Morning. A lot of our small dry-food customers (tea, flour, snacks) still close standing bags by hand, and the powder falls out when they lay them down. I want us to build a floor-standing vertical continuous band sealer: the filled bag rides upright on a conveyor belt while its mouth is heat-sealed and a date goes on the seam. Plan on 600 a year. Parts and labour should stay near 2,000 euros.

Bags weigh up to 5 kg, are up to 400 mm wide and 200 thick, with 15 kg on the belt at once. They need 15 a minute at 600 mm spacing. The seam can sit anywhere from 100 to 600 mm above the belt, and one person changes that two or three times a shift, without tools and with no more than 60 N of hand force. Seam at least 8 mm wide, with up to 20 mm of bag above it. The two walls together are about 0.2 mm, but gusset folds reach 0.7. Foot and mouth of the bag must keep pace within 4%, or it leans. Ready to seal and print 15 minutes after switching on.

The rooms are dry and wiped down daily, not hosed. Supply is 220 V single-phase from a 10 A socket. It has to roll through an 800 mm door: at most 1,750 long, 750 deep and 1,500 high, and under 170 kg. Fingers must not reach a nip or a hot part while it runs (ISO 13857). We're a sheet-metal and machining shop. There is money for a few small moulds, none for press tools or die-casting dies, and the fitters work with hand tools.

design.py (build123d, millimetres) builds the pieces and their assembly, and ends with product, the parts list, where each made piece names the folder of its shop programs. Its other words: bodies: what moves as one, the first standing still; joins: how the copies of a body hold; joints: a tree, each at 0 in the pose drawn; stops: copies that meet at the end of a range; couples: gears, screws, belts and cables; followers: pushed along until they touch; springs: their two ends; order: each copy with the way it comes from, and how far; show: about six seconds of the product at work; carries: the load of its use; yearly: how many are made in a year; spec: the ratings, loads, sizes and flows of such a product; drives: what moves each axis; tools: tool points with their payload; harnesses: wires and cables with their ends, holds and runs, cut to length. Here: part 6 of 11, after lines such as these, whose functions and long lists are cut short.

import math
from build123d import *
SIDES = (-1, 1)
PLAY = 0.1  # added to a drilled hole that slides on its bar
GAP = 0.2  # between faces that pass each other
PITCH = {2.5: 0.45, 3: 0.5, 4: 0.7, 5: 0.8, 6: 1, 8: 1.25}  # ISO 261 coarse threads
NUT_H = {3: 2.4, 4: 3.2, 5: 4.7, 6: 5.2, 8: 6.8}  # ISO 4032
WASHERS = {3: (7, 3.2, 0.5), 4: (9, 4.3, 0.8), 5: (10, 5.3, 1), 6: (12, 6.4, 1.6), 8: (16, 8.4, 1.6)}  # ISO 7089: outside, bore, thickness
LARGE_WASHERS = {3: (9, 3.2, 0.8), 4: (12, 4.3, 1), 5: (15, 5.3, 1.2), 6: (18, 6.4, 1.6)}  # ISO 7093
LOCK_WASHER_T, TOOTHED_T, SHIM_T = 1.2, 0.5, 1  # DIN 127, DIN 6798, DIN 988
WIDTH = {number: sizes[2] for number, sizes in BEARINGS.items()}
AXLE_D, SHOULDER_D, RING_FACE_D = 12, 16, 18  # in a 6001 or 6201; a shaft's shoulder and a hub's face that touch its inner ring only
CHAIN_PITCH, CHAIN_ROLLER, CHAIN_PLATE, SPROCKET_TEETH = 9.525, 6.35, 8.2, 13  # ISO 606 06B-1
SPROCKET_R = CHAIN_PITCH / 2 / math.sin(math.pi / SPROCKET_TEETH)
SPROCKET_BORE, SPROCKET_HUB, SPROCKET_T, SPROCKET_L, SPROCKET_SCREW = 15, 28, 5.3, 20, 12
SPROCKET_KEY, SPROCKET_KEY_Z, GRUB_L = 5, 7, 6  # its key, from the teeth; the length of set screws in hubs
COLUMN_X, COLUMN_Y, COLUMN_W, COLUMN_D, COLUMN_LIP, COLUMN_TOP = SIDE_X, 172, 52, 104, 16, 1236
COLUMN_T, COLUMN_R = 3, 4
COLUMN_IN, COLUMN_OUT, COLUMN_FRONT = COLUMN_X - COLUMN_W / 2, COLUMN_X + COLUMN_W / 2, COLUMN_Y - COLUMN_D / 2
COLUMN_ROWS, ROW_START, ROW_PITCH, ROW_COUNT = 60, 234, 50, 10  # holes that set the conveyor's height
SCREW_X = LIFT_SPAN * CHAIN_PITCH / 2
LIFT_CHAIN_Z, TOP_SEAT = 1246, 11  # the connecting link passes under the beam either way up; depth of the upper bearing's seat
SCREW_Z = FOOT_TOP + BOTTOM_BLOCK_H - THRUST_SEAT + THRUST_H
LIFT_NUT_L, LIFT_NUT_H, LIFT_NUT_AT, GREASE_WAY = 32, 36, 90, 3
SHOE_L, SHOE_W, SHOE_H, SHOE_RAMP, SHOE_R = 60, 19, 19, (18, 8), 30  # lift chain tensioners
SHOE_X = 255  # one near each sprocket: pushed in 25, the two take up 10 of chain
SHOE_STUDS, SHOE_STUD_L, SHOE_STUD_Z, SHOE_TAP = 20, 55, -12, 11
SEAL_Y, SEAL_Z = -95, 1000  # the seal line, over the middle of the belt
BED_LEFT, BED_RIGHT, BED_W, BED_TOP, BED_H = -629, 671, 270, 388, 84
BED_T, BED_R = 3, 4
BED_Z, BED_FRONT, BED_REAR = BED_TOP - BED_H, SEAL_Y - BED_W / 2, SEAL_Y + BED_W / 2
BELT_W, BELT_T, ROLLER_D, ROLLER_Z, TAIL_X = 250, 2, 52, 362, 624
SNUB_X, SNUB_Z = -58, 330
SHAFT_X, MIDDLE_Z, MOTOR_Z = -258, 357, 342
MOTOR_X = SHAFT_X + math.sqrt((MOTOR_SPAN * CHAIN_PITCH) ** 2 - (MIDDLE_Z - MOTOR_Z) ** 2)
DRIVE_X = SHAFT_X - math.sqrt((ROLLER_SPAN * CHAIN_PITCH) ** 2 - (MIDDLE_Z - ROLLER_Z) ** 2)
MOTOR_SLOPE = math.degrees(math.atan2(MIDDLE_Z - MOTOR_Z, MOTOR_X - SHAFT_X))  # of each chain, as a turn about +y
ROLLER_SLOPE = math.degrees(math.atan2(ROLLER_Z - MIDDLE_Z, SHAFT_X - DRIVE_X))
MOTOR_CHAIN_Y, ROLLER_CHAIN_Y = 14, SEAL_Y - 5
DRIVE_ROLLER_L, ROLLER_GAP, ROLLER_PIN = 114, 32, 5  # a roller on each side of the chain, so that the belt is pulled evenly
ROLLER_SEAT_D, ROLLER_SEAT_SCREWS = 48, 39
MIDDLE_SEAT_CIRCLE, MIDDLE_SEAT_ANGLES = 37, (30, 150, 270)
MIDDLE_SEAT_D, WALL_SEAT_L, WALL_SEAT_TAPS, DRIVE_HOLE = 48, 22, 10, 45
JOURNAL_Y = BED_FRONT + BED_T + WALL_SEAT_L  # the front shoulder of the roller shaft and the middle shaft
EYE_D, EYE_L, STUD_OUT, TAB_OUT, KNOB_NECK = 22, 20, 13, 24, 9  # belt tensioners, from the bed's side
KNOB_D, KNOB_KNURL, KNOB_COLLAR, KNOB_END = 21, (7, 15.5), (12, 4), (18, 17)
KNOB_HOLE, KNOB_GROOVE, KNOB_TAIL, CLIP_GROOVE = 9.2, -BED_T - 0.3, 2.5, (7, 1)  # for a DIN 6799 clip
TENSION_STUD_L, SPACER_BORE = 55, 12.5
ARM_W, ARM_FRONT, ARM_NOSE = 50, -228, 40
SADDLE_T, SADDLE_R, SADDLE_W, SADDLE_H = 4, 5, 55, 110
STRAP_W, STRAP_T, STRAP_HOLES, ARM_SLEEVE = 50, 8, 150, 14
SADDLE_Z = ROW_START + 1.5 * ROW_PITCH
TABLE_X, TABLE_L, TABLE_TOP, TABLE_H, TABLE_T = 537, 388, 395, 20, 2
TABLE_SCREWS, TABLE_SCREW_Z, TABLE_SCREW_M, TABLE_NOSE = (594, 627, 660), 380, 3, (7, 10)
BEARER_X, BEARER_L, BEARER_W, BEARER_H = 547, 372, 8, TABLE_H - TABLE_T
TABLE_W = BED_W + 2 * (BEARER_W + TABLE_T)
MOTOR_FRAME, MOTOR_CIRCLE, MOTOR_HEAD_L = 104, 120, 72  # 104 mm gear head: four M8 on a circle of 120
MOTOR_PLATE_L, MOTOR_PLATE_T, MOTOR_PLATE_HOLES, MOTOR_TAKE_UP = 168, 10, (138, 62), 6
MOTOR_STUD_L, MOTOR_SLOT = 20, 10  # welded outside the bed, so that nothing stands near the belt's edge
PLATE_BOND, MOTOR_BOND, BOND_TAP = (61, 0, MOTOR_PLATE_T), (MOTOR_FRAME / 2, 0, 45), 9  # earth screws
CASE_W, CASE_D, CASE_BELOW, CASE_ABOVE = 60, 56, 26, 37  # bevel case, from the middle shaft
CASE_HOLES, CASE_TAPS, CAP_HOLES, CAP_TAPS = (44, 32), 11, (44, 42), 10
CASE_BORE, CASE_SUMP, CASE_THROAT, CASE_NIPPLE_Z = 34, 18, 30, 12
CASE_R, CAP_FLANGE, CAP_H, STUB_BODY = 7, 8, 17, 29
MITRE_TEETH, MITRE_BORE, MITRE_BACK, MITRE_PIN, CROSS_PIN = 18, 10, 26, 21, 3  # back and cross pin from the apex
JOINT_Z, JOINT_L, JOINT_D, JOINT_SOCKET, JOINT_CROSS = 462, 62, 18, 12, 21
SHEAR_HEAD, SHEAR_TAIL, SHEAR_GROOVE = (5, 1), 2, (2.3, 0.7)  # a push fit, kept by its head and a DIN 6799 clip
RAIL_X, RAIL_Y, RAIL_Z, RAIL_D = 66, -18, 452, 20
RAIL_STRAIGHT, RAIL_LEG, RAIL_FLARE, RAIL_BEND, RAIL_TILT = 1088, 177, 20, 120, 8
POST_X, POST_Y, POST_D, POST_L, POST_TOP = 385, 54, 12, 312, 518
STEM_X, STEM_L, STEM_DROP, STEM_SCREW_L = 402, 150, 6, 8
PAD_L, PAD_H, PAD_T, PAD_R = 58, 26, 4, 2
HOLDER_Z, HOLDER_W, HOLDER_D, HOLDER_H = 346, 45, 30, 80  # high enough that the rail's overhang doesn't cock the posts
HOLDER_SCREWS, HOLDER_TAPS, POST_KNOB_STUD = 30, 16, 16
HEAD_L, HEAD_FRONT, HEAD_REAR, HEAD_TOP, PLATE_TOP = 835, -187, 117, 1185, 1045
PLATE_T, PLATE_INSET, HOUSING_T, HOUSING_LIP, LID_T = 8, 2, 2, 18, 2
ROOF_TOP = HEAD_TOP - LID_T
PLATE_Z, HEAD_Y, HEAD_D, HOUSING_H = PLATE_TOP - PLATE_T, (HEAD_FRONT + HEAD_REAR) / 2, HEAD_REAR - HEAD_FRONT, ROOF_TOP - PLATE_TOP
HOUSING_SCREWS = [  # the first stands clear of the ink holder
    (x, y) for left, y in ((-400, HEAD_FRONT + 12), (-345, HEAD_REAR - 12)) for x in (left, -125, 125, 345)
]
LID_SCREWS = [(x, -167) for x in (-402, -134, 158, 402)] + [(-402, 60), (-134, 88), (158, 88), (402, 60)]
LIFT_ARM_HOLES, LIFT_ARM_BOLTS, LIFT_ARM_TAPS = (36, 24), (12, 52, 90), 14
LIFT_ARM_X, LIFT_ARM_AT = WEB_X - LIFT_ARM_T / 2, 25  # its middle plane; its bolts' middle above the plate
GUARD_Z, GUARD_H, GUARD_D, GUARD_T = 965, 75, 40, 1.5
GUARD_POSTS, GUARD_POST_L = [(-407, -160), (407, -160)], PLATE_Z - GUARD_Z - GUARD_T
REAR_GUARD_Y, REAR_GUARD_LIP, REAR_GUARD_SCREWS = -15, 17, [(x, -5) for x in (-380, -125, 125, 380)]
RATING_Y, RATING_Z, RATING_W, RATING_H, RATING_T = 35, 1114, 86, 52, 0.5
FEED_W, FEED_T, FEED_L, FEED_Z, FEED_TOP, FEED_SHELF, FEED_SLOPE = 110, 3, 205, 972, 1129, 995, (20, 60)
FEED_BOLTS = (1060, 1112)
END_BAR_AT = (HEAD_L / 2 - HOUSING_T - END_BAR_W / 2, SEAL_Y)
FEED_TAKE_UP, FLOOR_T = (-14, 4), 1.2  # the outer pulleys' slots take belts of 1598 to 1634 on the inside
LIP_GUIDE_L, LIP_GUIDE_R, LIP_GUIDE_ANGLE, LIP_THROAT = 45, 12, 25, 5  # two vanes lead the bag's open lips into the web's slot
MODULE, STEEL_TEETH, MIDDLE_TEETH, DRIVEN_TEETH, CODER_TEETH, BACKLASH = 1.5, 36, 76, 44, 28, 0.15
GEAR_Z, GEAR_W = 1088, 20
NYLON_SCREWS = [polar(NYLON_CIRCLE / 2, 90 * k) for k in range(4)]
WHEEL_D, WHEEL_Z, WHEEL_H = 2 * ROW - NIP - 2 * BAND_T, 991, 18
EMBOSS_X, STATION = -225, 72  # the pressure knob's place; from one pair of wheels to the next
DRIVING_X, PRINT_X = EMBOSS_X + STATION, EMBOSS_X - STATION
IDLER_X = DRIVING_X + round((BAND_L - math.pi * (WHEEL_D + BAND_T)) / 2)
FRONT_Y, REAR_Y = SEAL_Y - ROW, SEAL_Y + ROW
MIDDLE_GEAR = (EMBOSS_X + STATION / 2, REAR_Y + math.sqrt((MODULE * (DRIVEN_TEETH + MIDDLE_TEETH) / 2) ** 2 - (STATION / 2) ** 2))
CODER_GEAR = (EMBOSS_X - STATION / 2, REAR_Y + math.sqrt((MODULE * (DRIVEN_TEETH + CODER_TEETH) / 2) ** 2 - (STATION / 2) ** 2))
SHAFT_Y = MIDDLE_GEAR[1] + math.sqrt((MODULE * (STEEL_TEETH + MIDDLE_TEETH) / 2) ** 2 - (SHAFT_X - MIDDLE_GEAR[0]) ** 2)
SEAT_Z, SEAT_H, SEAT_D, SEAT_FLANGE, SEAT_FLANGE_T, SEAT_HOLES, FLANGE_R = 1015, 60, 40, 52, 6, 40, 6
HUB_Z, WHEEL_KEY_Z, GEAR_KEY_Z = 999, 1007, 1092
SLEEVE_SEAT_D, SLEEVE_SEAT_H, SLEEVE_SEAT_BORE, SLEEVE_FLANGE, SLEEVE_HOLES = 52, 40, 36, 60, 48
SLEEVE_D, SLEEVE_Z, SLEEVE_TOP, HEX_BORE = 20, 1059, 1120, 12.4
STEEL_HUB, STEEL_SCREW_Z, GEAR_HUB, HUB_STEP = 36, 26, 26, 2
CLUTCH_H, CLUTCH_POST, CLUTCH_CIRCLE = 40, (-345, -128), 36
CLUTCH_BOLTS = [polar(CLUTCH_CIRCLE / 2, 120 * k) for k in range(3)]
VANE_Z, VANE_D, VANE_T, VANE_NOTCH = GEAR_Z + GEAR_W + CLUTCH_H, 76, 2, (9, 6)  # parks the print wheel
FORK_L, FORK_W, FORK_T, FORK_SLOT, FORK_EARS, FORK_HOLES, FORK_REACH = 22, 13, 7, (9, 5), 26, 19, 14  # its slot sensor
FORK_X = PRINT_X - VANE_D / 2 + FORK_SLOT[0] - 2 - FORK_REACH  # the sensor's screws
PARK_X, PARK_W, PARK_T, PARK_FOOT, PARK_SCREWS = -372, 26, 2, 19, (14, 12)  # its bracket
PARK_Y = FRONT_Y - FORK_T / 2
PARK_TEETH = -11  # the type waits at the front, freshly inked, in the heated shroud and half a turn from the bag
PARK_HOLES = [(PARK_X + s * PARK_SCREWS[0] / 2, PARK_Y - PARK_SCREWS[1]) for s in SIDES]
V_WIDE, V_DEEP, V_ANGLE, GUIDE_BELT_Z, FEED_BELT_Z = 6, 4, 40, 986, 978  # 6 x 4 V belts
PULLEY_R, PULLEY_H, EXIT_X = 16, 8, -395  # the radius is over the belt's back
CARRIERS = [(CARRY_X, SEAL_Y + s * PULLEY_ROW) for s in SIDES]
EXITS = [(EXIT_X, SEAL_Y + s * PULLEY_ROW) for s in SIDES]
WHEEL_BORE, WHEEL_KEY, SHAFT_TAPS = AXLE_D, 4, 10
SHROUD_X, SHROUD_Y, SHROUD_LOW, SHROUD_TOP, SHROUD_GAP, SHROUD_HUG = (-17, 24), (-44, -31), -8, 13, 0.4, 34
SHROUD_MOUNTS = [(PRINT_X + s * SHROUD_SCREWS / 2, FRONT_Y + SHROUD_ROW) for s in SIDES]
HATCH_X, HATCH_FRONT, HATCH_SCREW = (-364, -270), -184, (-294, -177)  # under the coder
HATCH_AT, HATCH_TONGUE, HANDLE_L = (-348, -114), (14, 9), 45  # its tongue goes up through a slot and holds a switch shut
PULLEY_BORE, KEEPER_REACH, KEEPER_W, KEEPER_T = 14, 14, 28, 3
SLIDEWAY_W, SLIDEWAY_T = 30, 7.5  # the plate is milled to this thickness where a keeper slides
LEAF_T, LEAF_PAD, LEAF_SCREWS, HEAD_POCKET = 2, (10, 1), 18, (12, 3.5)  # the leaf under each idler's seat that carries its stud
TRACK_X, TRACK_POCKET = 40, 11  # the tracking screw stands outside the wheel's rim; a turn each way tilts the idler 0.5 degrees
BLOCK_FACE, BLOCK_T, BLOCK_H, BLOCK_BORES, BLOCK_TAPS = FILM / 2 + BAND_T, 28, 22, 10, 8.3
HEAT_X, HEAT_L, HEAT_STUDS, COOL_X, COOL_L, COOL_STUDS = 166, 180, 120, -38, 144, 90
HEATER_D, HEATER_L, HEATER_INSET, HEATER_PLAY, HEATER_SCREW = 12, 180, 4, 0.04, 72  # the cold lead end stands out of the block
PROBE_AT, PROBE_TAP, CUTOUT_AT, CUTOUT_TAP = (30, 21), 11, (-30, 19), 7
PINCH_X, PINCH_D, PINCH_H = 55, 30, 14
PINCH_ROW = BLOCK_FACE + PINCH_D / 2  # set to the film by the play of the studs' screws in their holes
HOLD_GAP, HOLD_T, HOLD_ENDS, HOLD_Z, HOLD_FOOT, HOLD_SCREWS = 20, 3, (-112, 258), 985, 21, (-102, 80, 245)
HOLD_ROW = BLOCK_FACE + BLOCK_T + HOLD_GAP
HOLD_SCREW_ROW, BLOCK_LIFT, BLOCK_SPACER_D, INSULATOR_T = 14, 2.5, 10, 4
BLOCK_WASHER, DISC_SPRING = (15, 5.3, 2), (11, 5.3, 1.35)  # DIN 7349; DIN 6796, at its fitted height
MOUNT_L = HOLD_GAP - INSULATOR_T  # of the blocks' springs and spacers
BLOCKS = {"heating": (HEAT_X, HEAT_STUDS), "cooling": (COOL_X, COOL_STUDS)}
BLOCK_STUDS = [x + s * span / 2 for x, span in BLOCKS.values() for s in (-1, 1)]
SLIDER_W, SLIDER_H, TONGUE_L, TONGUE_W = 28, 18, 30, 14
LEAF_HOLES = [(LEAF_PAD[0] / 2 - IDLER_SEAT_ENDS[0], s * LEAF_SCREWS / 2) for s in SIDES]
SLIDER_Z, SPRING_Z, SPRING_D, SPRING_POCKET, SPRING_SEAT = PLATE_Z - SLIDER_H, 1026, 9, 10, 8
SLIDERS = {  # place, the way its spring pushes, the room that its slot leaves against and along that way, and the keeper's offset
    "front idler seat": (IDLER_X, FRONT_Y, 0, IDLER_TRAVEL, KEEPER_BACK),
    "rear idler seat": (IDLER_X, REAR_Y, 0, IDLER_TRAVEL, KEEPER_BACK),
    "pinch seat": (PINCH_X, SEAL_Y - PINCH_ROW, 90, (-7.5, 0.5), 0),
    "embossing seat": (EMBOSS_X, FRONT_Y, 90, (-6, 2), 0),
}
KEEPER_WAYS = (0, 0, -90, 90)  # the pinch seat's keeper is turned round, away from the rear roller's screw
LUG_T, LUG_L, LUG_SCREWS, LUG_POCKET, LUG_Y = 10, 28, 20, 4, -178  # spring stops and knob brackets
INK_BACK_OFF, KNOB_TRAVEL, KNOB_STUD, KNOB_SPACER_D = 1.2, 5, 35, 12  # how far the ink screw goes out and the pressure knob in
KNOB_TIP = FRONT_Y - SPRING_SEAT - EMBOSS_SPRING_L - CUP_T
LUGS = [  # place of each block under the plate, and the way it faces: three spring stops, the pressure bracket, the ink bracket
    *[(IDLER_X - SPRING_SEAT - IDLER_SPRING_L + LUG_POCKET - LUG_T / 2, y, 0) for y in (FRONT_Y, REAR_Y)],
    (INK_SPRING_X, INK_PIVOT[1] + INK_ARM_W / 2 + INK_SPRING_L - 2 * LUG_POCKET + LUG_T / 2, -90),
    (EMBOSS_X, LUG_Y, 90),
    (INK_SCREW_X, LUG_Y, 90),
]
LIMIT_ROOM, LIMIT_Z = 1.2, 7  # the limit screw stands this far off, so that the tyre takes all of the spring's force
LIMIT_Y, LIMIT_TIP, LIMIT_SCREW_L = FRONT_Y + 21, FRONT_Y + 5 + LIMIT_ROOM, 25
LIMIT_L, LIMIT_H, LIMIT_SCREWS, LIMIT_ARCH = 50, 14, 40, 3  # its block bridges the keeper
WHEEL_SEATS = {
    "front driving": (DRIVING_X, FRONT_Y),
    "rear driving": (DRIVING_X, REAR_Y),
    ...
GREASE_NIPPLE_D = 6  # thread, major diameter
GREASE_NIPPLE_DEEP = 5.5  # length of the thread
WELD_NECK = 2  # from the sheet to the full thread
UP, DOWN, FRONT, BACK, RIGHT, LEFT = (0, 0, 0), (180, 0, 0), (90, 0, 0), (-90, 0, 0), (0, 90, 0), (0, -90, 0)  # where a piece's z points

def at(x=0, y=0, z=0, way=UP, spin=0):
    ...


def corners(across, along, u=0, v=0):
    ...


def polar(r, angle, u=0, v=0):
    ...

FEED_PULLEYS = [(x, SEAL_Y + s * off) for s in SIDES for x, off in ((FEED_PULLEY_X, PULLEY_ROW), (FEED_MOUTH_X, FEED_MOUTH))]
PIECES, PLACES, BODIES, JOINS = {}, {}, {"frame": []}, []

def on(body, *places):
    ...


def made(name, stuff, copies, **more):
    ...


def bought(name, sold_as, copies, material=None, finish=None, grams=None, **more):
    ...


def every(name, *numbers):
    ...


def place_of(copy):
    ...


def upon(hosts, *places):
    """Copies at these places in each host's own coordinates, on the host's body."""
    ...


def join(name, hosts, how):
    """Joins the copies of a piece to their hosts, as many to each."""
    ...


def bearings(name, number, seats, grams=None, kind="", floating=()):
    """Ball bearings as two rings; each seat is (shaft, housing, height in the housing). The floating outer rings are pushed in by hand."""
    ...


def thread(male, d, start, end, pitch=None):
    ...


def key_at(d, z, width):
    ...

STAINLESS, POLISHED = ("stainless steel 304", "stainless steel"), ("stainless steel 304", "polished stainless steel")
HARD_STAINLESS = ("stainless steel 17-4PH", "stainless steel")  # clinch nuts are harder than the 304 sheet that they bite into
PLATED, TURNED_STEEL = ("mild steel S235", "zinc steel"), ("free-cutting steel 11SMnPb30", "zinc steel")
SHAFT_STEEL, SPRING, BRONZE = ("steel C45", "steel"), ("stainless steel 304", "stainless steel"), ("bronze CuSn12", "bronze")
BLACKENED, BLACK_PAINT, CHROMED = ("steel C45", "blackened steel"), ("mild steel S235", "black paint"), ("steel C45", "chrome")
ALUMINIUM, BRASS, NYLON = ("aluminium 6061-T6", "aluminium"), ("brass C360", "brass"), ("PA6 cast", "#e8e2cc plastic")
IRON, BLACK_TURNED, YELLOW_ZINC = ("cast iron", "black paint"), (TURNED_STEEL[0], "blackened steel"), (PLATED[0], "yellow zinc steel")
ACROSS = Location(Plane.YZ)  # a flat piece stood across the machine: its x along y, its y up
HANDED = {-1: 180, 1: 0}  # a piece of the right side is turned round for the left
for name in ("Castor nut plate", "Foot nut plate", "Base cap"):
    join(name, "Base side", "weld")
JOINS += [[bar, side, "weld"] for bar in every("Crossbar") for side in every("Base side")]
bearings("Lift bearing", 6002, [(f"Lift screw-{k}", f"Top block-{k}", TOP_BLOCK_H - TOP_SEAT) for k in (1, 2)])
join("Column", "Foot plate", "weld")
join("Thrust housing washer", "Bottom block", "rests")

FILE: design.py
join("Foot bush", "Bottom block", "press")
join("Slide sleeve", "Slide block", "press")
join("Beam tab", "Top beam", "weld")
join("Thrust shaft washer", "Lift screw", "press")
join("Crank key", "Lift screw", "press")
join("Collar pin", "Stop collar", "press")
join("Collar pin", "Lift screw", "press")

# Conveyor
made("Saddle", STAINLESS, on("frame", Location((-COLUMN_OUT, COLUMN_FRONT, SADDLE_Z), (0, 180, 0)), at(COLUMN_OUT, COLUMN_FRONT, SADDLE_Z)))
made("Conveyor arm", STAINLESS, on("frame", *[at(s * COLUMN_X, ARM_FRONT, BED_Z - ARM_W / 2) for s in SIDES]))
made("Arm nose", STAINLESS, upon("Conveyor arm"))
bought("Arm sleeve", "stainless spacer tube 14 x 9 x 50",
       upon("Conveyor arm", *[at(0, SEAL_Y + s * STRAP_HOLES / 2 - ARM_FRONT, -ARM_W / 2) for s in SIDES]), *STAINLESS, 36)
bought("Saddle bolt", "ISO4017 M8x16",
       upon("Saddle", *[at(SADDLE_T, y, z, RIGHT) for y, z in corners(COLUMN_ROWS, ROW_PITCH, COLUMN_D / 2)]))
bought("Saddle nut", "ISO4032 M8", upon("Saddle bolt", at(z=-SADDLE_T - COLUMN_T, way=DOWN)))
made("Conveyor bed", STAINLESS, on("frame", at(0, SEAL_Y, BED_Z)))
made("Bed strap", STAINLESS, on("frame", *[at(s * COLUMN_X, SEAL_Y, BED_Z) for s in SIDES]))
bought("Bed bolt", "ISO4017 M8x60", upon("Bed strap", *[at(0, s * STRAP_HOLES / 2, -ARM_W, DOWN) for s in SIDES]))
made("Worktable", STAINLESS, on("frame", at(TABLE_X, SEAL_Y, TABLE_TOP)))
made("Table bearer", STAINLESS, on("frame", *[at(BEARER_X, SEAL_Y + s * (BED_W + BEARER_W) / 2, TABLE_TOP - TABLE_T) for s in SIDES]))
WALLS = ((-1, FRONT), (1, BACK))  # the bed's two sides, and the way each looks
bought("Table screw", "ISO7045 M3x8",
       on("frame", *[at(x, SEAL_Y + s * TABLE_W / 2, TABLE_SCREW_Z, way) for s, way in WALLS for x in TABLE_SCREWS]))
join("Conveyor arm", "Saddle", "weld")
join("Arm nose", "Conveyor arm", "weld")
join("Arm sleeve", "Conveyor arm", "weld")
join("Bed strap", "Conveyor bed", "weld")
join("Table bearer", "Conveyor bed", "weld")

HALF_TOOTH = 180 / SPROCKET_TEETH
# A belt as tight as its knobs can draw it bends the shaft by 220 N/mm2 at the keyseat; quenched and tempered 42CrMo4 lasts under 340
made("Roller shaft", ("alloy steel 42CrMo4", "steel"), on("drive roller", at(DRIVE_X, JOURNAL_Y, ROLLER_Z, BACK, HALF_TOOTH)))
made("Drive roller", YELLOW_ZINC,
     upon("Roller shaft", *[at(z=SEAL_Y + s * ROLLER_GAP / 2 - JOURNAL_Y, way=way) for s, way in zip(SIDES, (DOWN, UP))]))
bought("Roller pin", "slotted spring pin ISO 8752 5 x 50", upon("Drive roller", at(z=DRIVE_ROLLER_L / 2, way=RIGHT)), "spring steel",
       "blackened steel", 5)
made("Roller seat", YELLOW_ZINC,
     on("frame", at(DRIVE_X, BED_FRONT + BED_T, ROLLER_Z, BACK), at(DRIVE_X, BED_REAR - BED_T, ROLLER_Z, FRONT)))
made("Snub axle", SHAFT_STEEL, on("frame", at(SNUB_X, BED_FRONT + BED_T, SNUB_Z, BACK)))
made("Snub roller", PLATED, on("snub roller", at(SNUB_X, SEAL_Y - BELT_W / 2, SNUB_Z, BACK)))
made("Tail axle", BLACKENED, on("take-up", at(TAIL_X, BED_FRONT - EYE_L, ROLLER_Z, BACK)))
made("Tail roller", PLATED, on("tail roller", at(TAIL_X, SEAL_Y - BELT_W / 2, ROLLER_Z, BACK)))
made("Tail spacer", TURNED_STEEL, on("take-up", *[at(TAIL_X, SEAL_Y + s * BELT_W / 2, ROLLER_Z, way) for s, way in WALLS]))
bought("Slot washer", "large or penny washer ISO7093 M6, 18 x 1.6",
       on("frame", *[at(DRIVE_X + k * ROLLER_SEAT_SCREWS / 2, SEAL_Y + s * BED_W / 2, ROLLER_Z, way) for k in SIDES for s, way in WALLS]),
       "steel", "blackened steel", 2.8)
bought("Wall washer", "ISO7089 M6", on("frame", *[at(SNUB_X, SEAL_Y + s * BED_W / 2, SNUB_Z, way) for s, way in WALLS]),
       finish="blackened steel")
bought("Wall screw", "ISO4762 M6x12", upon(every("Slot washer") + every("Wall washer"), at(z=WASHERS[6][2])), finish="blackened steel")
made("Tension eye", BLACK_TURNED, on("take-up", *[at(TAIL_X, SEAL_Y + s * (BED_W / 2 + GAP), ROLLER_Z, way) for s, way in WALLS]))
bought("Tension stud", "ROD M5x55",
       on("take-up", *[at(TAIL_X + AXLE_D / 2 + TENSION_STUD_L, SEAL_Y + s * (BED_W / 2 + STUD_OUT), ROLLER_Z, RIGHT) for s in SIDES]))
bought("Tension lock nut", "ISO4032 M5",
       upon("Tension stud", *[at(z=(EYE_D - AXLE_D) / 2 - TENSION_STUD_L + k * NUT_H[5]) for k in (0, 1)]), finish="blackened steel")
made("Tension knob", BLACK_TURNED, [(body, at(BED_RIGHT, SEAL_Y + s * (BED_W / 2 + STUD_OUT), ROLLER_Z, RIGHT))
                                    for body, s in (("front tension knob", -1), ("rear tension knob", 1))],
     threads=[thread(False, 5, KNOB_GROOVE - KNOB_TAIL, KNOB_END[1])])
bought("Knob clip", "DIN6799 7", upon("Tension knob", at(z=KNOB_GROOVE - CLIP_GROOVE[1] + PLAY / 2)))
bought("Conveyor belt", "PVC conveyor belt 250 x 2 x 2600, closed by a flush spiral lace", on("frame", at(0, SEAL_Y, ROLLER_Z, FRONT)),
       "PVC-faced fabric", "#41694f rubber", 1560)
join("Roller pin", "Drive roller", "press")
join("Roller pin", "Roller shaft", "press")

# Motor, middle shaft, bevel unit and vertical shaft
made("Motor plate", PLATED, on("frame", at(MOTOR_X, BED_REAR, MOTOR_Z, BACK)))
MOTOR = "speed-control gear motor 220 V 250 W with tachometer, 104 mm frame, gearbox 20:1, 70 rpm"
bought("Gear motor", MOTOR, upon("Motor plate", at(z=MOTOR_PLATE_T)), "aluminium", "#26272a paint", 8100,
       threads=[thread(False, 4, MOTOR_BOND, (MOTOR_BOND[0] - BOND_TAP, *MOTOR_BOND[1:]))])
bought("Motor shaft", MOTOR, on("motor", place_of("Gear motor-1") * at(spin=HALF_TOOTH)), "steel C45", "steel", 80)
bought("Motor bolt", "ISO4762 M8x80", upon("Gear motor", *[at(*polar(MOTOR_CIRCLE / 2, 45 + 90 * k), MOTOR_HEAD_L) for k in range(4)]))
bought("Motor stud", "weld stud M8 x 20, ISO 13918 PT, stainless A2",
       upon("Motor plate", *[at(x, y) for x, y in corners(*MOTOR_PLATE_HOLES)]), *STAINLESS, 7,
       threads=[thread(True, 8, WELD_NECK, MOTOR_STUD_L)])
bought("Motor washer", "ISO7089 M8", upon("Motor stud", at(z=MOTOR_PLATE_T)))
bought("Motor nut", "ISO4032 M8", upon("Motor washer", at(z=WASHERS[8][2])))
join("Motor stud", "Conveyor bed", "weld")
made("Middle shaft", SHAFT_STEEL, on("middle shaft", at(SHAFT_X, JOURNAL_Y, MIDDLE_Z, BACK)))
made("Middle seat", PLATED, on("frame", at(SHAFT_X, BED_FRONT + BED_T, MIDDLE_Z, BACK)))
bought("Middle seat screw", "ISO7045 M5x10",
       upon("Middle seat", *[at(*polar(MIDDLE_SEAT_CIRCLE / 2, a), -BED_T, DOWN) for a in MIDDLE_SEAT_ANGLES]), finish="blackened steel")
made("Bevel case", ALUMINIUM, on("frame", at(SHAFT_X, SHAFT_Y, MIDDLE_Z)))
made("Bevel cap", ALUMINIUM, upon("Bevel case", at(z=CASE_ABOVE)))
bought("Case screw", "ISO4762 M5x12", on("frame", *[at(x, BED_REAR - BED_T, z, FRONT) for x, z in corners(*CASE_HOLES, SHAFT_X, MIDDLE_Z)]))
bought("Cap screw", "ISO4762 M4x12", upon("Bevel cap", *[at(x, y, CAP_FLANGE / 2) for x, y in corners(*CAP_HOLES)]), finish="zinc steel")
bought("Grease nipple", "grease nipple M6, DIN 71412 A, straight",
       upon("Carriage web", at(z=LIFT_NUT_AT, way=LEFT)) + upon("Bevel case", at(0, CASE_D / 2, CASE_NIPPLE_Z, BACK)),
       "zinc steel", "zinc steel", 3.1, threads=[thread(True, GREASE_NIPPLE_D, -GREASE_NIPPLE_DEEP, 0)])
made("Stub shaft", BLACKENED, on("vertical shaft", at(SHAFT_X, SHAFT_Y, MIDDLE_Z, spin=180 / MITRE_TEETH)))
bought("Mitre gear", "heat-treated mitre gear module 1.5, 18 teeth, bore 10", upon("Middle shaft", at(z=SHAFT_Y - JOURNAL_Y, way=DOWN))
       + upon("Stub shaft"), "alloy steel 42CrMo4", "steel", 42)
bought("Mitre pin", "slotted spring pin ISO 8752 3 x 20", upon("Mitre gear", at(z=MITRE_PIN, way=RIGHT)), "spring steel",
       "blackened steel", 0.7)
bought("Gear shim", "shim ring DIN 988, 12 x 18 x 1", upon("Stub shaft", at(z=MITRE_BACK)), "spring steel", "steel", 1.1)

bought("Universal joint", "universal joint DIN 808, 18 x 62, bores 10", upon("Stub shaft", at(z=JOINT_Z - MIDDLE_Z)), "steel C45",
       "blackened steel", 90)
made("Vertical shaft", BLACKENED, upon("Universal joint", at(z=JOINT_L)))
bought("Joint pin", "slotted spring pin ISO 8752 3 x 18", upon("Universal joint", at(z=JOINT_SOCKET / 2, way=RIGHT)), "spring steel",
       "blackened steel", 0.6)
made("Shear pin", BRASS, upon("Universal joint", at(z=JOINT_L - JOINT_SOCKET / 2, way=RIGHT)))
bought("Shear pin clip", "DIN6799 2.3", upon("Shear pin", at(z=-(JOINT_D + PLAY) / 2 - SHEAR_GROOVE[1], spin=90)))
bearings("Conveyor bearing", 6201, [("Roller shaft-1", seat, WALL_SEAT_L - WIDTH[6201]) for seat in every("Roller seat")]
         + [(f"{name} axle-1", f"{name} roller-1", z) for name in ("Snub", "Tail") for z in (0, BELT_W - WIDTH[6201])]
         + [("Middle shaft-1", "Middle seat-1", WALL_SEAT_L - WIDTH[6201]),
            ("Middle shaft-1", "Bevel case-1", at(0, BED_REAR - WIDTH[6201] - SHAFT_Y, 0, BACK))], floating=(1, 2, 7))
bearings("Bevel bearing", 6001, [("Stub shaft-1", "Bevel cap-1", z) for z in (MITRE_BACK + SHIM_T - CASE_ABOVE, CAP_H - WIDTH[6001])])
join("Mitre pin", "Mitre gear", "press")
join("Mitre pin", ["Middle shaft-1", "Stub shaft-1"], "press")
join("Joint pin", "Universal joint", "press")
join("Joint pin", "Stub shaft", "press")

# Chains
SPROCKET_SHAFTS = ["Lift screw-1", "Lift screw-2", "Motor shaft-1", "Middle shaft-1", "Middle shaft-1", "Roller shaft-1"]
bought("Sprocket", "sprocket 06B-1, 13 teeth, bore 15, keyway 5", upon("Lift screw", at(z=LIFT_CHAIN_Z - SCREW_Z, way=DOWN))
       + upon("Motor shaft", at(z=MOTOR_CHAIN_Y - BED_REAR - MOTOR_PLATE_T))
       + upon("Middle shaft", at(z=MOTOR_CHAIN_Y - JOURNAL_Y, way=DOWN))
       + upon(["Middle shaft-1", "Roller shaft-1"], at(z=ROLLER_CHAIN_Y - JOURNAL_Y)),
       "steel C45", "steel", 90,
       threads=[thread(False, 5, (-SPROCKET_HUB / 2, 0, SPROCKET_SCREW), (-SPROCKET_BORE / 2, 0, SPROCKET_SCREW))])
bought("Sprocket key", "parallel key DIN6885 A 5 x 5 x 16", upon("Sprocket", key_at(SPROCKET_BORE, SPROCKET_KEY_Z, SPROCKET_KEY)),
       "steel C45", "steel", 3)
bought("Sprocket screw", "ISO4026 M5x6", upon("Sprocket", at(-SPROCKET_BORE / 2 - GRUB_L, 0, SPROCKET_SCREW, LEFT)))
join("Sprocket key", SPROCKET_SHAFTS, "press")
bought("Lift chain", "roller chain 06B-1, simplex, 152 pitches", on("frame", at(SCREW_X, COLUMN_Y, LIFT_CHAIN_Z, spin=180)), "steel",
       "blackened steel", 600)
SHOE_Y = SPROCKET_R + CHAIN_ROLLER / 2
made("Chain shoe", NYLON, upon("Top beam", *[at(s * SHOE_X, SHOE_Y, -COLUMN_T) for s in SIDES]))
bought("Shoe stud", "ROD M5x55",
       upon("Chain shoe", *[at(s * SHOE_STUDS / 2, SHOE_W - SHOE_TAP + 1.5 * PITCH[5] + SHOE_STUD_L, SHOE_STUD_Z, BACK) for s in SIDES]))
bought("Shoe nut", "ISO4032 M5",
       upon("Chain shoe", *[at(s * SHOE_STUDS / 2, COLUMN_D / 2 - COLUMN_T - SHOE_Y, SHOE_STUD_Z, FRONT) for s in SIDES]))
bought("Shoe lock nut", "ISO4032 M5", upon("Shoe nut", at(z=-COLUMN_T, way=DOWN)))
bought("Motor chain", "roller chain 06B-1, simplex, 38 pitches", on("frame", at(SHAFT_X, MOTOR_CHAIN_Y, MIDDLE_Z, BACK, MOTOR_SLOPE)),
       "steel", "blackened steel", 148)
bought("Roller chain", "roller chain 06B-1, simplex, 84 pitches",
       on("frame", at(SHAFT_X, ROLLER_CHAIN_Y, MIDDLE_Z, BACK, 180 + ROLLER_SLOPE)), "steel", "blackened steel", 328)

# Bag rail
made("Post holder", ALUMINIUM, on("frame", *[at(s * POST_X, POST_Y, HOLDER_Z) for s in SIDES]))
bought("Holder screw", "ISO4762 M6x16",
       upon("Post holder", *[at(s * HOLDER_SCREWS / 2, BED_REAR - BED_T - POST_Y, 0, FRONT) for s in SIDES]))
bought("Post knob", "star knob 32, M6x16 stud", upon("Post holder", at(0, POST_D / 2 + POST_KNOB_STUD, 0, BACK)), "PA6-GF30",
       "black plastic", 15, threads=[thread(True, 6, 0, -POST_KNOB_STUD)])
made("Rail post", POLISHED, on("rail height", *[at(s * POST_X, POST_Y, POST_TOP - POST_L) for s in SIDES]))
made("Cross clamp", STAINLESS, on("rail height", *[at(s * POST_X, POST_Y, RAIL_Z - STEM_DROP, spin=HANDED[s]) for s in SIDES]))
bought("Clamp set screw", "ISO4026 M6x6", upon("Cross clamp", at(-POST_D / 2 - GRUB_L, way=LEFT)))
bought("Stem screw", "ISO7045 M6x8", upon("Cross clamp", at(STEM_X - POST_X, 0, POST_D / 2 + STEM_SCREW_L)))
made("Bag rail", POLISHED, on("rail reach", at(RAIL_X, RAIL_Y, RAIL_Z, (RAIL_TILT, 0, 0))))
made("Rail plug", POLISHED,
     upon("Bag rail", *[at(s * RAIL_STRAIGHT / 2, spin=90 - s * (90 - RAIL_FLARE)) * at(RAIL_LEG, way=RIGHT) for s in SIDES]))
made("Rail pad", POLISHED, on("rail reach", *[at(s * STEM_X, RAIL_Y + RAIL_D / 2, RAIL_Z, BACK) for s in SIDES]))
made("Rail stem", POLISHED, upon("Rail pad", at(0, STEM_DROP, PAD_T)))
join("Rail plug", "Bag rail", "weld")
join("Rail pad", "Bag rail", "weld")
join("Rail stem", "Rail pad", "weld")

# Head: plate, housing, guards and feed guide
made("Mounting plate", BLACK_PAINT, on("head", at(z=PLATE_Z)))
bought("Plate bolt", "ISO4762 M6x20", on("head", *[at(s * LIFT_ARM_X, y, PLATE_Z, DOWN) for s in SIDES for y in LIFT_ARM_BOLTS]))
made("Housing", STAINLESS, on("head", at(z=PLATE_TOP)))
made("Left end", STAINLESS, on("head", at(-HEAD_L / 2, HEAD_Y, PLATE_TOP + HOUSING_H / 2) * ACROSS))
made("Right end", STAINLESS, on("head", at(HEAD_L / 2 - HOUSING_T, HEAD_Y, PLATE_TOP + HOUSING_H / 2) * ACROSS))
made("Rating plate", ("aluminium 5052-H32", "#3a3a3a paint"), on("head", at(HEAD_L / 2, RATING_Y, RATING_Z) * ACROSS))
bought("Housing nut", "CLINCH M4", upon("Housing", *[at(x, y, HOUSING_T) for x, y in HOUSING_SCREWS]), *HARD_STAINLESS)
bought("Housing screw", "ISO7045 M4x16", on("head", *[at(x, y, PLATE_Z, DOWN) for x, y in HOUSING_SCREWS]))
made("Service lid", STAINLESS, on("head", at(z=ROOF_TOP)))
bought("Lid nut", "CLINCH M3", upon("Service lid", *[at(x, y, -HOUSING_T, DOWN) for x, y in LID_SCREWS]), *HARD_STAINLESS)
bought("Lid screw", "ISO10642 M3x6", upon("Service lid", *[at(x, y, LID_T) for x, y in LID_SCREWS]), finish="stainless steel")
made("Guard post", TURNED_STEEL, on("head", *[at(x, y, PLATE_Z, DOWN) for x, y in GUARD_POSTS], at(*CLUTCH_POST, PLATE_TOP)))
bought("Post screw", "ISO7045 M4x16", upon("Guard post", at(z=-PLATE_T, way=DOWN)))
made("Front guard", STAINLESS, on("head", at(0, HEAD_FRONT, GUARD_Z)))
made("Coder hatch", STAINLESS, on("head", at(*HATCH_AT, GUARD_Z)))
bought("Hatch nut", "CLINCH M5", on("head", at(*HATCH_SCREW, GUARD_Z + GUARD_T)), *HARD_STAINLESS)
made("Rear guard", ("steel DC01", "black paint"), on("head", at(0, REAR_GUARD_Y, GUARD_Z)))
bought("Guard screw", "ISO7045 M4x8", on("head", *[at(x, y, GUARD_Z, DOWN) for x, y in GUARD_POSTS],
                                         *[at(x, y, PLATE_Z - GUARD_T, DOWN) for x, y in REAR_GUARD_SCREWS]), finish="blackened steel")
made("Feed bracket", STAINLESS, on("head", at(HEAD_L / 2, SEAL_Y, FEED_Z)))
LIP_ROOT = FEED_T + GUARD_T * math.sin(math.radians(LIP_GUIDE_ANGLE))
made("Lip guide", STAINLESS, upon("Feed bracket", *[
    at(LIP_ROOT, s * LIP_THROAT / 2, FEED_SHELF - FEED_Z, spin=s * LIP_GUIDE_ANGLE) * at(0, s * GUARD_T / 2, 0, FRONT) for s in SIDES]))
made("End bar", STAINLESS, on("head", at(*END_BAR_AT, PLATE_TOP)))
bought("End bar screw", "ISO4762 M5x14", upon("End bar", at(z=-PLATE_T, way=DOWN)))
bought("Feed bolt", "ISO4762 M6x16", on("head", *[at(HEAD_L / 2 + FEED_T, SEAL_Y, z, RIGHT) for z in FEED_BOLTS]))
made("Feed stud", TURNED_STEEL, on("head", *[at(x, y, FEED_SHELF - FEED_T, DOWN) for x, y in FEED_PULLEYS]))
for side in ("Front", "Rear"):
    made(f"{side} feed floor", STAINLESS, upon("Feed bracket"))
bought("Feed washer", "ISO7089 M8", upon("Feed stud", at(z=-FEED_T, way=DOWN)))
bought("Dome nut", "DIN1587 M8", upon("Feed washer", at(z=WASHERS[8][2])), finish="chrome")
JOINS += [["Left end-1", "Housing-1", "weld"], ["Right end-1", "Housing-1", "weld"], ["Rating plate-1", "Right end-1", "glue"]]
join("Housing nut", "Housing", "press")
join("Lid nut", "Housing", "press")
join("Hatch nut", "Front guard", "press")
join("End bar", "Right end", "weld")
join("Lip guide", "Feed bracket", "weld")


# Head: gear train
def meshing(driver, place, teeth, back=0):
    """A gear (x, y, teeth, spin) whose teeth stand in the gaps of the driver's, turned back by so many teeth."""
    x, y, driver_teeth, spin = driver
    toward = math.degrees(math.atan2(place[1] - y, place[0] - x))
    return *place, teeth, (toward + 180 + ((toward - spin) * driver_teeth - 180) / teeth) % (360 / teeth) - back * 360 / teeth


GEARS = {"drive sleeve": (SHAFT_X, SHAFT_Y, STEEL_TEETH, 180 / MITRE_TEETH)}
GEARS["intermediate gear"] = meshing(GEARS["drive sleeve"], MIDDLE_GEAR, MIDDLE_TEETH)
for name, driver in (("rear driving", "intermediate gear"), ("front driving", "rear driving"), ("silicone wheel", "intermediate gear")):
    GEARS[name] = meshing(GEARS[driver], WHEEL_SEATS[name], DRIVEN_TEETH)
GEARS["coder gear"] = meshing(GEARS["silicone wheel"], CODER_GEAR, CODER_TEETH)
for name, driver, back in (("backing wheel", "coder gear", 0), ("print wheel", "backing wheel", PARK_TEETH)):
    GEARS[name] = meshing(GEARS[driver], WHEEL_SEATS[name], DRIVEN_TEETH, back)


def geared(z, *bodies):
    return [(body, at(*GEARS[body][:2], z, spin=GEARS[body][3])) for body in bodies]


made("Sleeve seat", IRON, on("head", at(SHAFT_X, SHAFT_Y, PLATE_TOP)))
bought("Sleeve seat screw", "ISO4762 M5x12",
       upon("Sleeve seat", *[at(x, y, SEAT_FLANGE_T) for x, y in corners(SLEEVE_HOLES, SLEEVE_HOLES)]))
made("Drive sleeve", SHAFT_STEEL, geared(SLEEVE_Z, "drive sleeve"))
made("Steel gear", SHAFT_STEEL, geared(GEAR_Z, "drive sleeve"))
bought("Gear set screw", "ISO4026 M5x8", upon("Steel gear", at(0, STEEL_HUB / 2, STEEL_SCREW_Z, BACK)))
bearings("Sleeve bearing", 6004, [("Drive sleeve-1", "Sleeve seat-1", z) for z in (SLEEVE_Z - PLATE_TOP, SLEEVE_SEAT_H - WIDTH[6004])])
made("Gear stud", TURNED_STEEL, on("head", at(*MIDDLE_GEAR, PLATE_TOP), at(*CODER_GEAR, PLATE_TOP)))
made("Intermediate gear", NYLON, geared(GEAR_Z, "intermediate gear"))
made("Gear hub", TURNED_STEEL, upon("Intermediate gear"))
bought("Gear washer", "ISO7089 M4", upon("Intermediate gear", *[at(x, y, GEAR_W) for x, y in NYLON_SCREWS]))
bought("Gear screw", "ISO4762 M4x25", upon("Gear washer", at(z=WASHERS[4][2])))
made("Coder gear", SHAFT_STEEL, geared(GEAR_Z, "coder gear"))
made("Bearing seat", IRON, on("head", *[at(x, y, SEAT_Z) for x, y in WHEEL_SEATS.values()]))
bought("Seat screw", "ISO4762 M4x12",
       upon("Bearing seat", *[at(x, y, PLATE_Z - SEAT_FLANGE_T - SEAT_Z, DOWN) for x, y in corners(SEAT_HOLES, SEAT_HOLES)]))
made("Wheel shaft", SHAFT_STEEL, geared(SEAT_Z, *list(WHEEL_SEATS)[:4]))
made("Print shaft", SHAFT_STEEL, geared(SEAT_Z, "print wheel"))
WHEEL_SHAFTS = every("Wheel shaft") + ["Print shaft-1"]
bearings("Shaft bearing", 6201,
         [(shaft, seat, z) for shaft, seat in zip(WHEEL_SHAFTS, every("Bearing seat")) for z in (0, SEAT_H - WIDTH[6201])],
         floating=range(1, 2 * len(WHEEL_SHAFTS), 2))
made("Driven gear", SHAFT_STEEL, upon("Wheel shaft", at(z=GEAR_Z - SEAT_Z)))
made("Clutch gear", SHAFT_STEEL, geared(GEAR_Z, "print wheel"))
CLUTCH = "electromagnetic clutch-brake, two coils of 24 V 10 W, 1.2 N m, bore 12"
bought("Clutch rotor", CLUTCH, geared(GEAR_Z + GEAR_W, "print wheel"), "steel", "steel", 190,
       threads=[thread(False, 4, (x, y, 0), (x, y, 6)) for x, y in CLUTCH_BOLTS])
bought("Clutch case", CLUTCH, on("head", at(PRINT_X, FRONT_Y, GEAR_Z + GEAR_W)), "steel", "zinc steel", 310)
bought("Clutch screw", "ISO7045 M4x8", upon(["Guard post-3"], at(z=GUARD_POST_L + 2)))
bought("Clutch bolt", "ISO4762 M4x25", upon("Clutch gear", *[at(x, y, 0, DOWN) for x, y in CLUTCH_BOLTS]))
made("Park vane", STAINLESS, on("print wheel", at(PRINT_X, FRONT_Y, VANE_Z)))
made("Park bracket", STAINLESS, on("head", at(PARK_X, PARK_Y, PLATE_TOP)))
bought("Park bracket screw", "ISO7045 M4x8", on("head", *[at(x, y, PLATE_TOP + PARK_T) for x, y in PARK_HOLES]))
bought("Park sensor", "slotted photo sensor, slot 5 x 9, NPN 5 to 24 V, with lead",
       on("head", at(FORK_X, PARK_Y, VANE_Z + VANE_T / 2, BACK)), "pc", "black plastic", 4)
bought("Park sensor screw", "ISO4762 M3x10", upon("Park sensor", *[at(0, s * FORK_HOLES / 2, FORK_T) for s in SIDES]))
bought("Gear key", "parallel key DIN6885 A 4 x 4 x 16", upon("Wheel shaft", key_at(AXLE_D, GEAR_KEY_Z - SEAT_Z, WHEEL_KEY))
       + upon("Print shaft", key_at(AXLE_D, GEAR_KEY_Z + CLUTCH_H - SEAT_Z, WHEEL_KEY)), "steel C45", "steel", 2)
bought("Wheel key", "parallel key DIN6885 A 4 x 4 x 12", upon(WHEEL_SHAFTS, key_at(AXLE_D, WHEEL_KEY_Z - SEAT_Z, WHEEL_KEY))
       + upon("Drive sleeve", key_at(SLEEVE_D, GEAR_Z + GEAR_W / 2 - SLEEVE_Z, WHEEL_KEY)), "steel C45", "steel", 1.5)
join("Gear key", WHEEL_SHAFTS, "press")
join("Wheel key", WHEEL_SHAFTS + ["Drive sleeve-1"], "press")

# Head: wheels, bands and belts
made("Driving wheel", CHROMED, geared(SEAL_Z, "front driving", "rear driving"))
made("Wheel lagging", ("silicone", "#a8402c rubber"), upon("Driving wheel", at(z=-WHEEL_H / 2)))
made("Silicone hub", ALUMINIUM, geared(SEAL_Z, "silicone wheel", "backing wheel"))
made("Silicone tyre", ("silicone", "#d9b93a rubber"), upon("Silicone hub", at(z=-WHEEL_H / 2)))
SEAT_PLACES = [(body, at(x, y, PLATE_Z, spin=way)) for body, (x, y, way, *_) in SLIDERS.items()]
made("Idler seat", PLATED, SEAT_PLACES[:2])
made("Slide seat", PLATED, SEAT_PLACES[2:])
SLIDING_SEATS = every("Idler seat") + every("Slide seat")
made("Seat keeper", PLATED, [(body, at(x, y, PLATE_Z + SLIDEWAY_T + PLAY, spin=way) * at(off))
                             for (body, (x, y, *_, off)), way in zip(SLIDERS.items(), KEEPER_WAYS)])
bought("Idler keeper screw", "ISO4762 M6x10", upon(every("Seat keeper", 1, 2), at(z=KEEPER_T)))
bought("Keeper screw", "ISO4762 M6x35", upon(every("Seat keeper", 3, 4), at(z=KEEPER_T)))
made("Tracking leaf", ("stainless spring steel 301", "stainless steel"), upon("Idler seat", at(z=-SLIDER_H - LEAF_PAD[1] - LEAF_T)))
bought("Leaf screw", "ISO4762 M4x10", upon("Tracking leaf", *[at(x, y, 0, DOWN) for x, y in LEAF_HOLES]))
made("Idler stud", TURNED_STEEL, upon("Tracking leaf", at(way=DOWN)))
bought("Idler stud screw", "ISO7380 M6x10", upon("Tracking leaf", at(z=LEAF_T)))
made("Tracking spring", ("spring steel", "blackened steel"), upon("Tracking leaf", at(TRACK_X, 0, LEAF_T)))
bought("Tracking washer", "ISO7089 M4", upon("Tracking leaf", at(TRACK_X, 0, 0, DOWN)))
bought("Tracking screw", "ISO4762 M4x20", upon("Tracking washer", at(z=WASHERS[4][2])))
made("Wheel stud", TURNED_STEEL, upon(["Slide seat-2"], at(z=-SLIDER_H, way=DOWN)))
made("Front pinch stud", TURNED_STEEL, upon(["Slide seat-1"], at(z=-SLIDER_H, way=DOWN)))
made("Rear pinch stud", TURNED_STEEL, on("head", at(PINCH_X, SEAL_Y + PINCH_ROW, PLATE_Z, DOWN)))
made("Exit stud", TURNED_STEEL, on("head", *[at(x, y, PLATE_Z, DOWN) for x, y in EXITS]))
made("Carrier stud", TURNED_STEEL, on("head", *[at(x, y, PLATE_Z, DOWN) for x, y in CARRIERS]))
bought("Stud screw", "ISO4762 M6x16", upon(every("Gear stud") + ["Rear pinch stud-1"], at(z=-PLATE_T, way=DOWN)))
SLOTTED_STUDS = every("Exit stud") + every("Carrier stud")
bought("Stud bolt", "cup head square neck bolt DIN 603 M6 x 16", upon(SLOTTED_STUDS, at(z=-PLATE_T, way=DOWN)),
       "zinc steel", "zinc steel", 7, threads=[thread(True, 6, -5, -16)])
made("Idler wheel", CHROMED, [("front idler", at(IDLER_X, FRONT_Y, WHEEL_Z)), ("rear idler", at(IDLER_X, REAR_Y, WHEEL_Z))])
made("Embossing roller", CHROMED, on("embossing roller", at(EMBOSS_X, FRONT_Y, WHEEL_Z)))
made("Pinch roller", CHROMED,
     [(body, at(PINCH_X, SEAL_Y + s * PINCH_ROW, SEAL_Z - PINCH_H / 2)) for body, s in (("front pinch", -1), ("rear pinch", 1))])
PULLEYS = [(x, y, z) for places, z in ((FEED_PULLEYS, FEED_BELT_Z), (EXITS, GUIDE_BELT_Z), (CARRIERS, FEED_BELT_Z)) for x, y in places]
made("Guide pulley", TURNED_STEEL, [(f"pulley {k}", at(*p)) for k, p in enumerate(PULLEYS, 1)])
FREE_WHEELS = list(zip(every("Gear stud") + every("Idler stud") + every("Wheel stud"),
                       ["Gear hub-1", "Coder gear-1", "Idler wheel-1", "Idler wheel-2", "Embossing roller-1"]))
PINCH_ROLLERS = list(zip(["Front pinch stud-1", "Rear pinch stud-1"], every("Pinch roller")))
HOT_BEARING = ", high-temperature, 250 C"
bearings("Wheel bearing", 6001, [(axle, wheel, z) for axle, wheel in FREE_WHEELS
                                 for z in (0, (GEAR_W if "Gear" in axle else WHEEL_H) - WIDTH[6001])], (8, 14), HOT_BEARING)
bearings("Pinch bearing", 6900, [(*pair, z) for pair in PINCH_ROLLERS for z in (0, PINCH_H - WIDTH[6900])], (3, 6), HOT_BEARING)
bearings("Pulley bearing", 606, [(*pair, -PULLEY_H / 2) for pair in zip(every("Feed stud") + SLOTTED_STUDS, every("Guide pulley"))],
         (2, 4))
bought("End washer", "large or penny washer ISO7093 M5, 15 x 1.2", upon("Wheel shaft", at(z=HUB_Z - SEAT_Z, way=DOWN))
       + upon("Driven gear", at(z=GEAR_W)) + upon("Park vane", at(z=VANE_T))
       + upon(every("Wheel bearing inner ring", 2, 4), at(z=WIDTH[6001] + PLAY))
       + upon(every("Wheel bearing inner ring", 5, 7, 9), at(z=-PLAY, way=DOWN))
       + upon("Print shaft", at(z=HUB_Z - SEAT_Z, way=DOWN)), "zinc steel", "zinc steel", 1.5)
bought("Lock washer", "spring lock washer M5, DIN 127 B, 5.1 x 9.2 x 1.2", upon("End washer", at(z=LARGE_WASHERS[5][2])), "spring steel",
       "zinc steel", 0.4)
bought("End screw", "ISO7045 M5x8", upon("Lock washer", at(z=LOCK_WASHER_T)))
bought("Pinch washer", "large or penny washer ISO7093 M4, 12 x 1", upon(every("Pinch bearing inner ring", 1, 3), at(z=-PLAY, way=DOWN)),
       "zinc steel", "zinc steel", 0.8)
bought("Pinch screw", "ISO7045 M4x8", upon("Pinch washer", at(z=LARGE_WASHERS[4][2])))
bought("Pulley washer", "large or penny washer ISO7093 M3, 9 x 0.8", upon("Pulley bearing inner ring", at(way=DOWN)), "zinc steel",
       "zinc steel", 0.4)
FLOORED = (1, 2, 3, 4, 7, 8)  # the pulleys whose screws carry the feed floors
bought("Pulley screw", "ISO7045 M3x8", [copy for k, washer in enumerate(every("Pulley washer"), 1)
                                        for copy in upon([washer], at(z=LARGE_WASHERS[3][2] + FLOOR_T * (k in FLOORED)))])
bought("Sealing band", "endless PTFE glass-cloth sealing band 1120 x 15 x 0.2",
       on("head", *[at(0, SEAL_Y, SEAL_Z, way) for way in (DOWN, UP)]), "PTFE glass fabric", "#9a6a3a plastic", 7)
bought("Guide belt", "elastic cogged V belt 6 x 4, inside length 600",
       on("head", *[at(0, SEAL_Y, GUIDE_BELT_Z, way) for way in (DOWN, UP)]), "rubber PU", "#d8d5b0 rubber", 13)
bought("Feed belt", "aramid-corded silicone V belt 6 x 4, inside length 1620, 200 C",
       on("head", *[at(0, SEAL_Y, FEED_BELT_Z, way) for way in (DOWN, UP)]), "silicone", "black rubber", 35)
join("Silicone tyre", "Silicone hub", "overmould")
join("Wheel lagging", "Driving wheel", "overmould")

# Head: springs and pressure knob
made("Spring stop", PLATED, on("head", *[at(x, y, PLATE_Z, spin=way) for x, y, way in LUGS[:3]]))
made("Pressure bracket", PLATED, on("head", at(*LUGS[3][:2], PLATE_Z, spin=LUGS[3][2])))
made("Ink bracket", PLATED, on("head", at(*LUGS[4][:2], PLATE_Z, spin=LUGS[4][2])))
bought("Lug screw", "ISO4762 M4x25",
       upon(every("Spring stop") + ["Pressure bracket-1", "Ink bracket-1"], *[at(0, s * LUG_SCREWS / 2, -SLIDER_H, DOWN) for s in SIDES]))
IN_POCKET = at(-SPRING_SEAT, 0, SPRING_Z - PLATE_Z, LEFT)
made("Idler spring", SPRING, upon("Idler seat", IN_POCKET))
made("Pinch spring", SPRING, upon(["Slide seat-1"], IN_POCKET))
made("Embossing spring", ("spring steel", "blackened steel"), upon(["Slide seat-2"], IN_POCKET))
made("Spring cup", BRASS, on("pressure knob", at(EMBOSS_X, KNOB_TIP, SPRING_Z, BACK)))
bought("Pressure knob", "star knob 32, M8x35 stud", on("pressure knob", at(EMBOSS_X, KNOB_TIP - KNOB_STUD, SPRING_Z, FRONT)), "PA6-GF30",
       "black plastic", 24, threads=[thread(True, 8, 0, -KNOB_STUD)])
made("Knob spacer", STAINLESS, upon("Pressure knob", at(way=DOWN)))
made("Limit block", PLATED, on("head", at(EMBOSS_X, LIMIT_Y, PLATE_TOP)))
bought("Limit block screw", "ISO4762 M4x20", upon("Limit block", *[at(s * LIMIT_SCREWS / 2, 0, LIMIT_H) for s in SIDES]))
bought("Limit screw", "ISO4026 M5x25", upon("Limit block", at(0, LIMIT_TIP + LIMIT_SCREW_L - LIMIT_Y, LIMIT_Z, BACK)))
bought("Limit nut", "ISO4035 M5", upon("Limit block", at(0, LUG_T / 2, LIMIT_Z, BACK)))

# Head: heating and cooling blocks
made("Front holding plate", PLATED, on("head", at(0, SEAL_Y - HOLD_ROW, PLATE_Z)))
made("Rear holding plate", PLATED, on("head", at(0, SEAL_Y + HOLD_ROW, PLATE_Z)))
bought("Holding screw", "ISO4762 M5x10",
       on("head", *[at(x, SEAL_Y + s * (HOLD_ROW + HOLD_SCREW_ROW), PLATE_Z - HOLD_T, DOWN) for s in SIDES for x in HOLD_SCREWS]))
for name, (x, span) in BLOCKS.items():
    made(f"{name.title()} block", BRASS,
         [(f"{name} block", at(x, SEAL_Y - BLOCK_FACE, SEAL_Z, DOWN)), ("head", at(x, SEAL_Y + BLOCK_FACE, SEAL_Z))],
         threads=[thread(False, 5, (k * span / 2, BLOCK_T, 0), (k * span / 2, BLOCK_T - BLOCK_TAPS, 0)) for k in (-1, 0, 1)])
bought("Seal heater", "cartridge heater 12 x 180, 220 V 600 W, MGT nickel leads for 450 C",
       upon("Heating block", at(HEATER_INSET - HEAT_L / 2, BLOCK_BORES, 0, RIGHT)), "stainless steel 304", "stainless steel", 82)
bought("Heater screw", "ISO4026 M4x12", upon("Heating block", at(HEATER_SCREW, BLOCK_T - HEATER_PLAY / 2, 0, BACK)))

bought("Thermocouple", "screw-in thermocouple K, M6, 400 C", upon(["Heating block-2"], at(*PROBE_AT, BLOCK_H / 2)), "stainless steel 304",
       "stainless steel", 4, threads=[thread(True, 6, 0, -9)])
bought("Thermal cutout", "ceramic thermal cut-out 310 C, 10 A, M4 stud", upon(["Heating block-1"], at(*CUTOUT_AT, -BLOCK_H / 2, DOWN)),
       "steatite", "white plastic", 7, threads=[thread(True, 4, 0, -5)])
BLOCK_BACK = BLOCK_FACE + BLOCK_T


def at_studs(k, rise=0, names=BLOCKS):
    """At both studs of the front (1) or rear (2) blocks, this far behind their backs."""
    return [copy for name in names for copy in upon(
        [f"{name.title()} block-{k}"], *[at(s * BLOCKS[name][1] / 2, BLOCK_T + rise, 0, BACK) for s in SIDES])]


bought("Block insulator", "steatite insulating washer 12 x 6.4 x 4", at_studs(1, names=["heating"]) + at_studs(2, names=["heating"])
       + on("head", *[at(x, y, SEAL_Z + SHROUD_TOP + k * INSULATOR_T) for k in (1, 0) for x, y in SHROUD_MOUNTS]),
       "steatite", "white plastic", 1)
made("Heat sink", ("aluminium 6063-T6", "aluminium"),
     [(body, at(COOL_X, SEAL_Y + s * BLOCK_BACK, SEAL_Z, spin=HANDED[s])) for body, s in (("cooling block", -1), ("head", 1))])
made("Sliding spacer", STAINLESS, at_studs(2, INSULATOR_T)[:1])
made("Block spacer", STAINLESS, at_studs(2, INSULATOR_T)[1:] + upon(every("Block insulator", 5, 6), at(z=INSULATOR_T)))
bought("Block washer", "heavy washer M5, DIN 7349, 5.3 x 15 x 2",
       upon("Sliding spacer", at(z=MOUNT_L + HOLD_T + GAP)) + upon(["Block spacer-1"], at(z=MOUNT_L + HOLD_T)), *STAINLESS, 2.4)
bought("Disc spring", "conical spring washer M5, DIN 6796, 5.3 x 11 x 1.2",
       upon("Block washer", *[at(z=BLOCK_WASHER[2] + k * DISC_SPRING[2]) for k in (0, 1)]), "spring steel", "blackened steel", 0.7)
bought("Hot block screw", "ISO4762 M5x35", upon(every("Disc spring", 2, 4), at(z=DISC_SPRING[2])))
bought("Block screw", "ISO4762 M5x30", at_studs(2, HOLD_GAP + HOLD_T, ["cooling"]))
made("Guide sleeve", BRONZE, on("head", *[at(x, SEAL_Y - HOLD_ROW - HOLD_T, SEAL_Z, FRONT) for x in BLOCK_STUDS]))
made("Block spring", ("stainless steel 316", "stainless steel"), at_studs(1, INSULATOR_T))
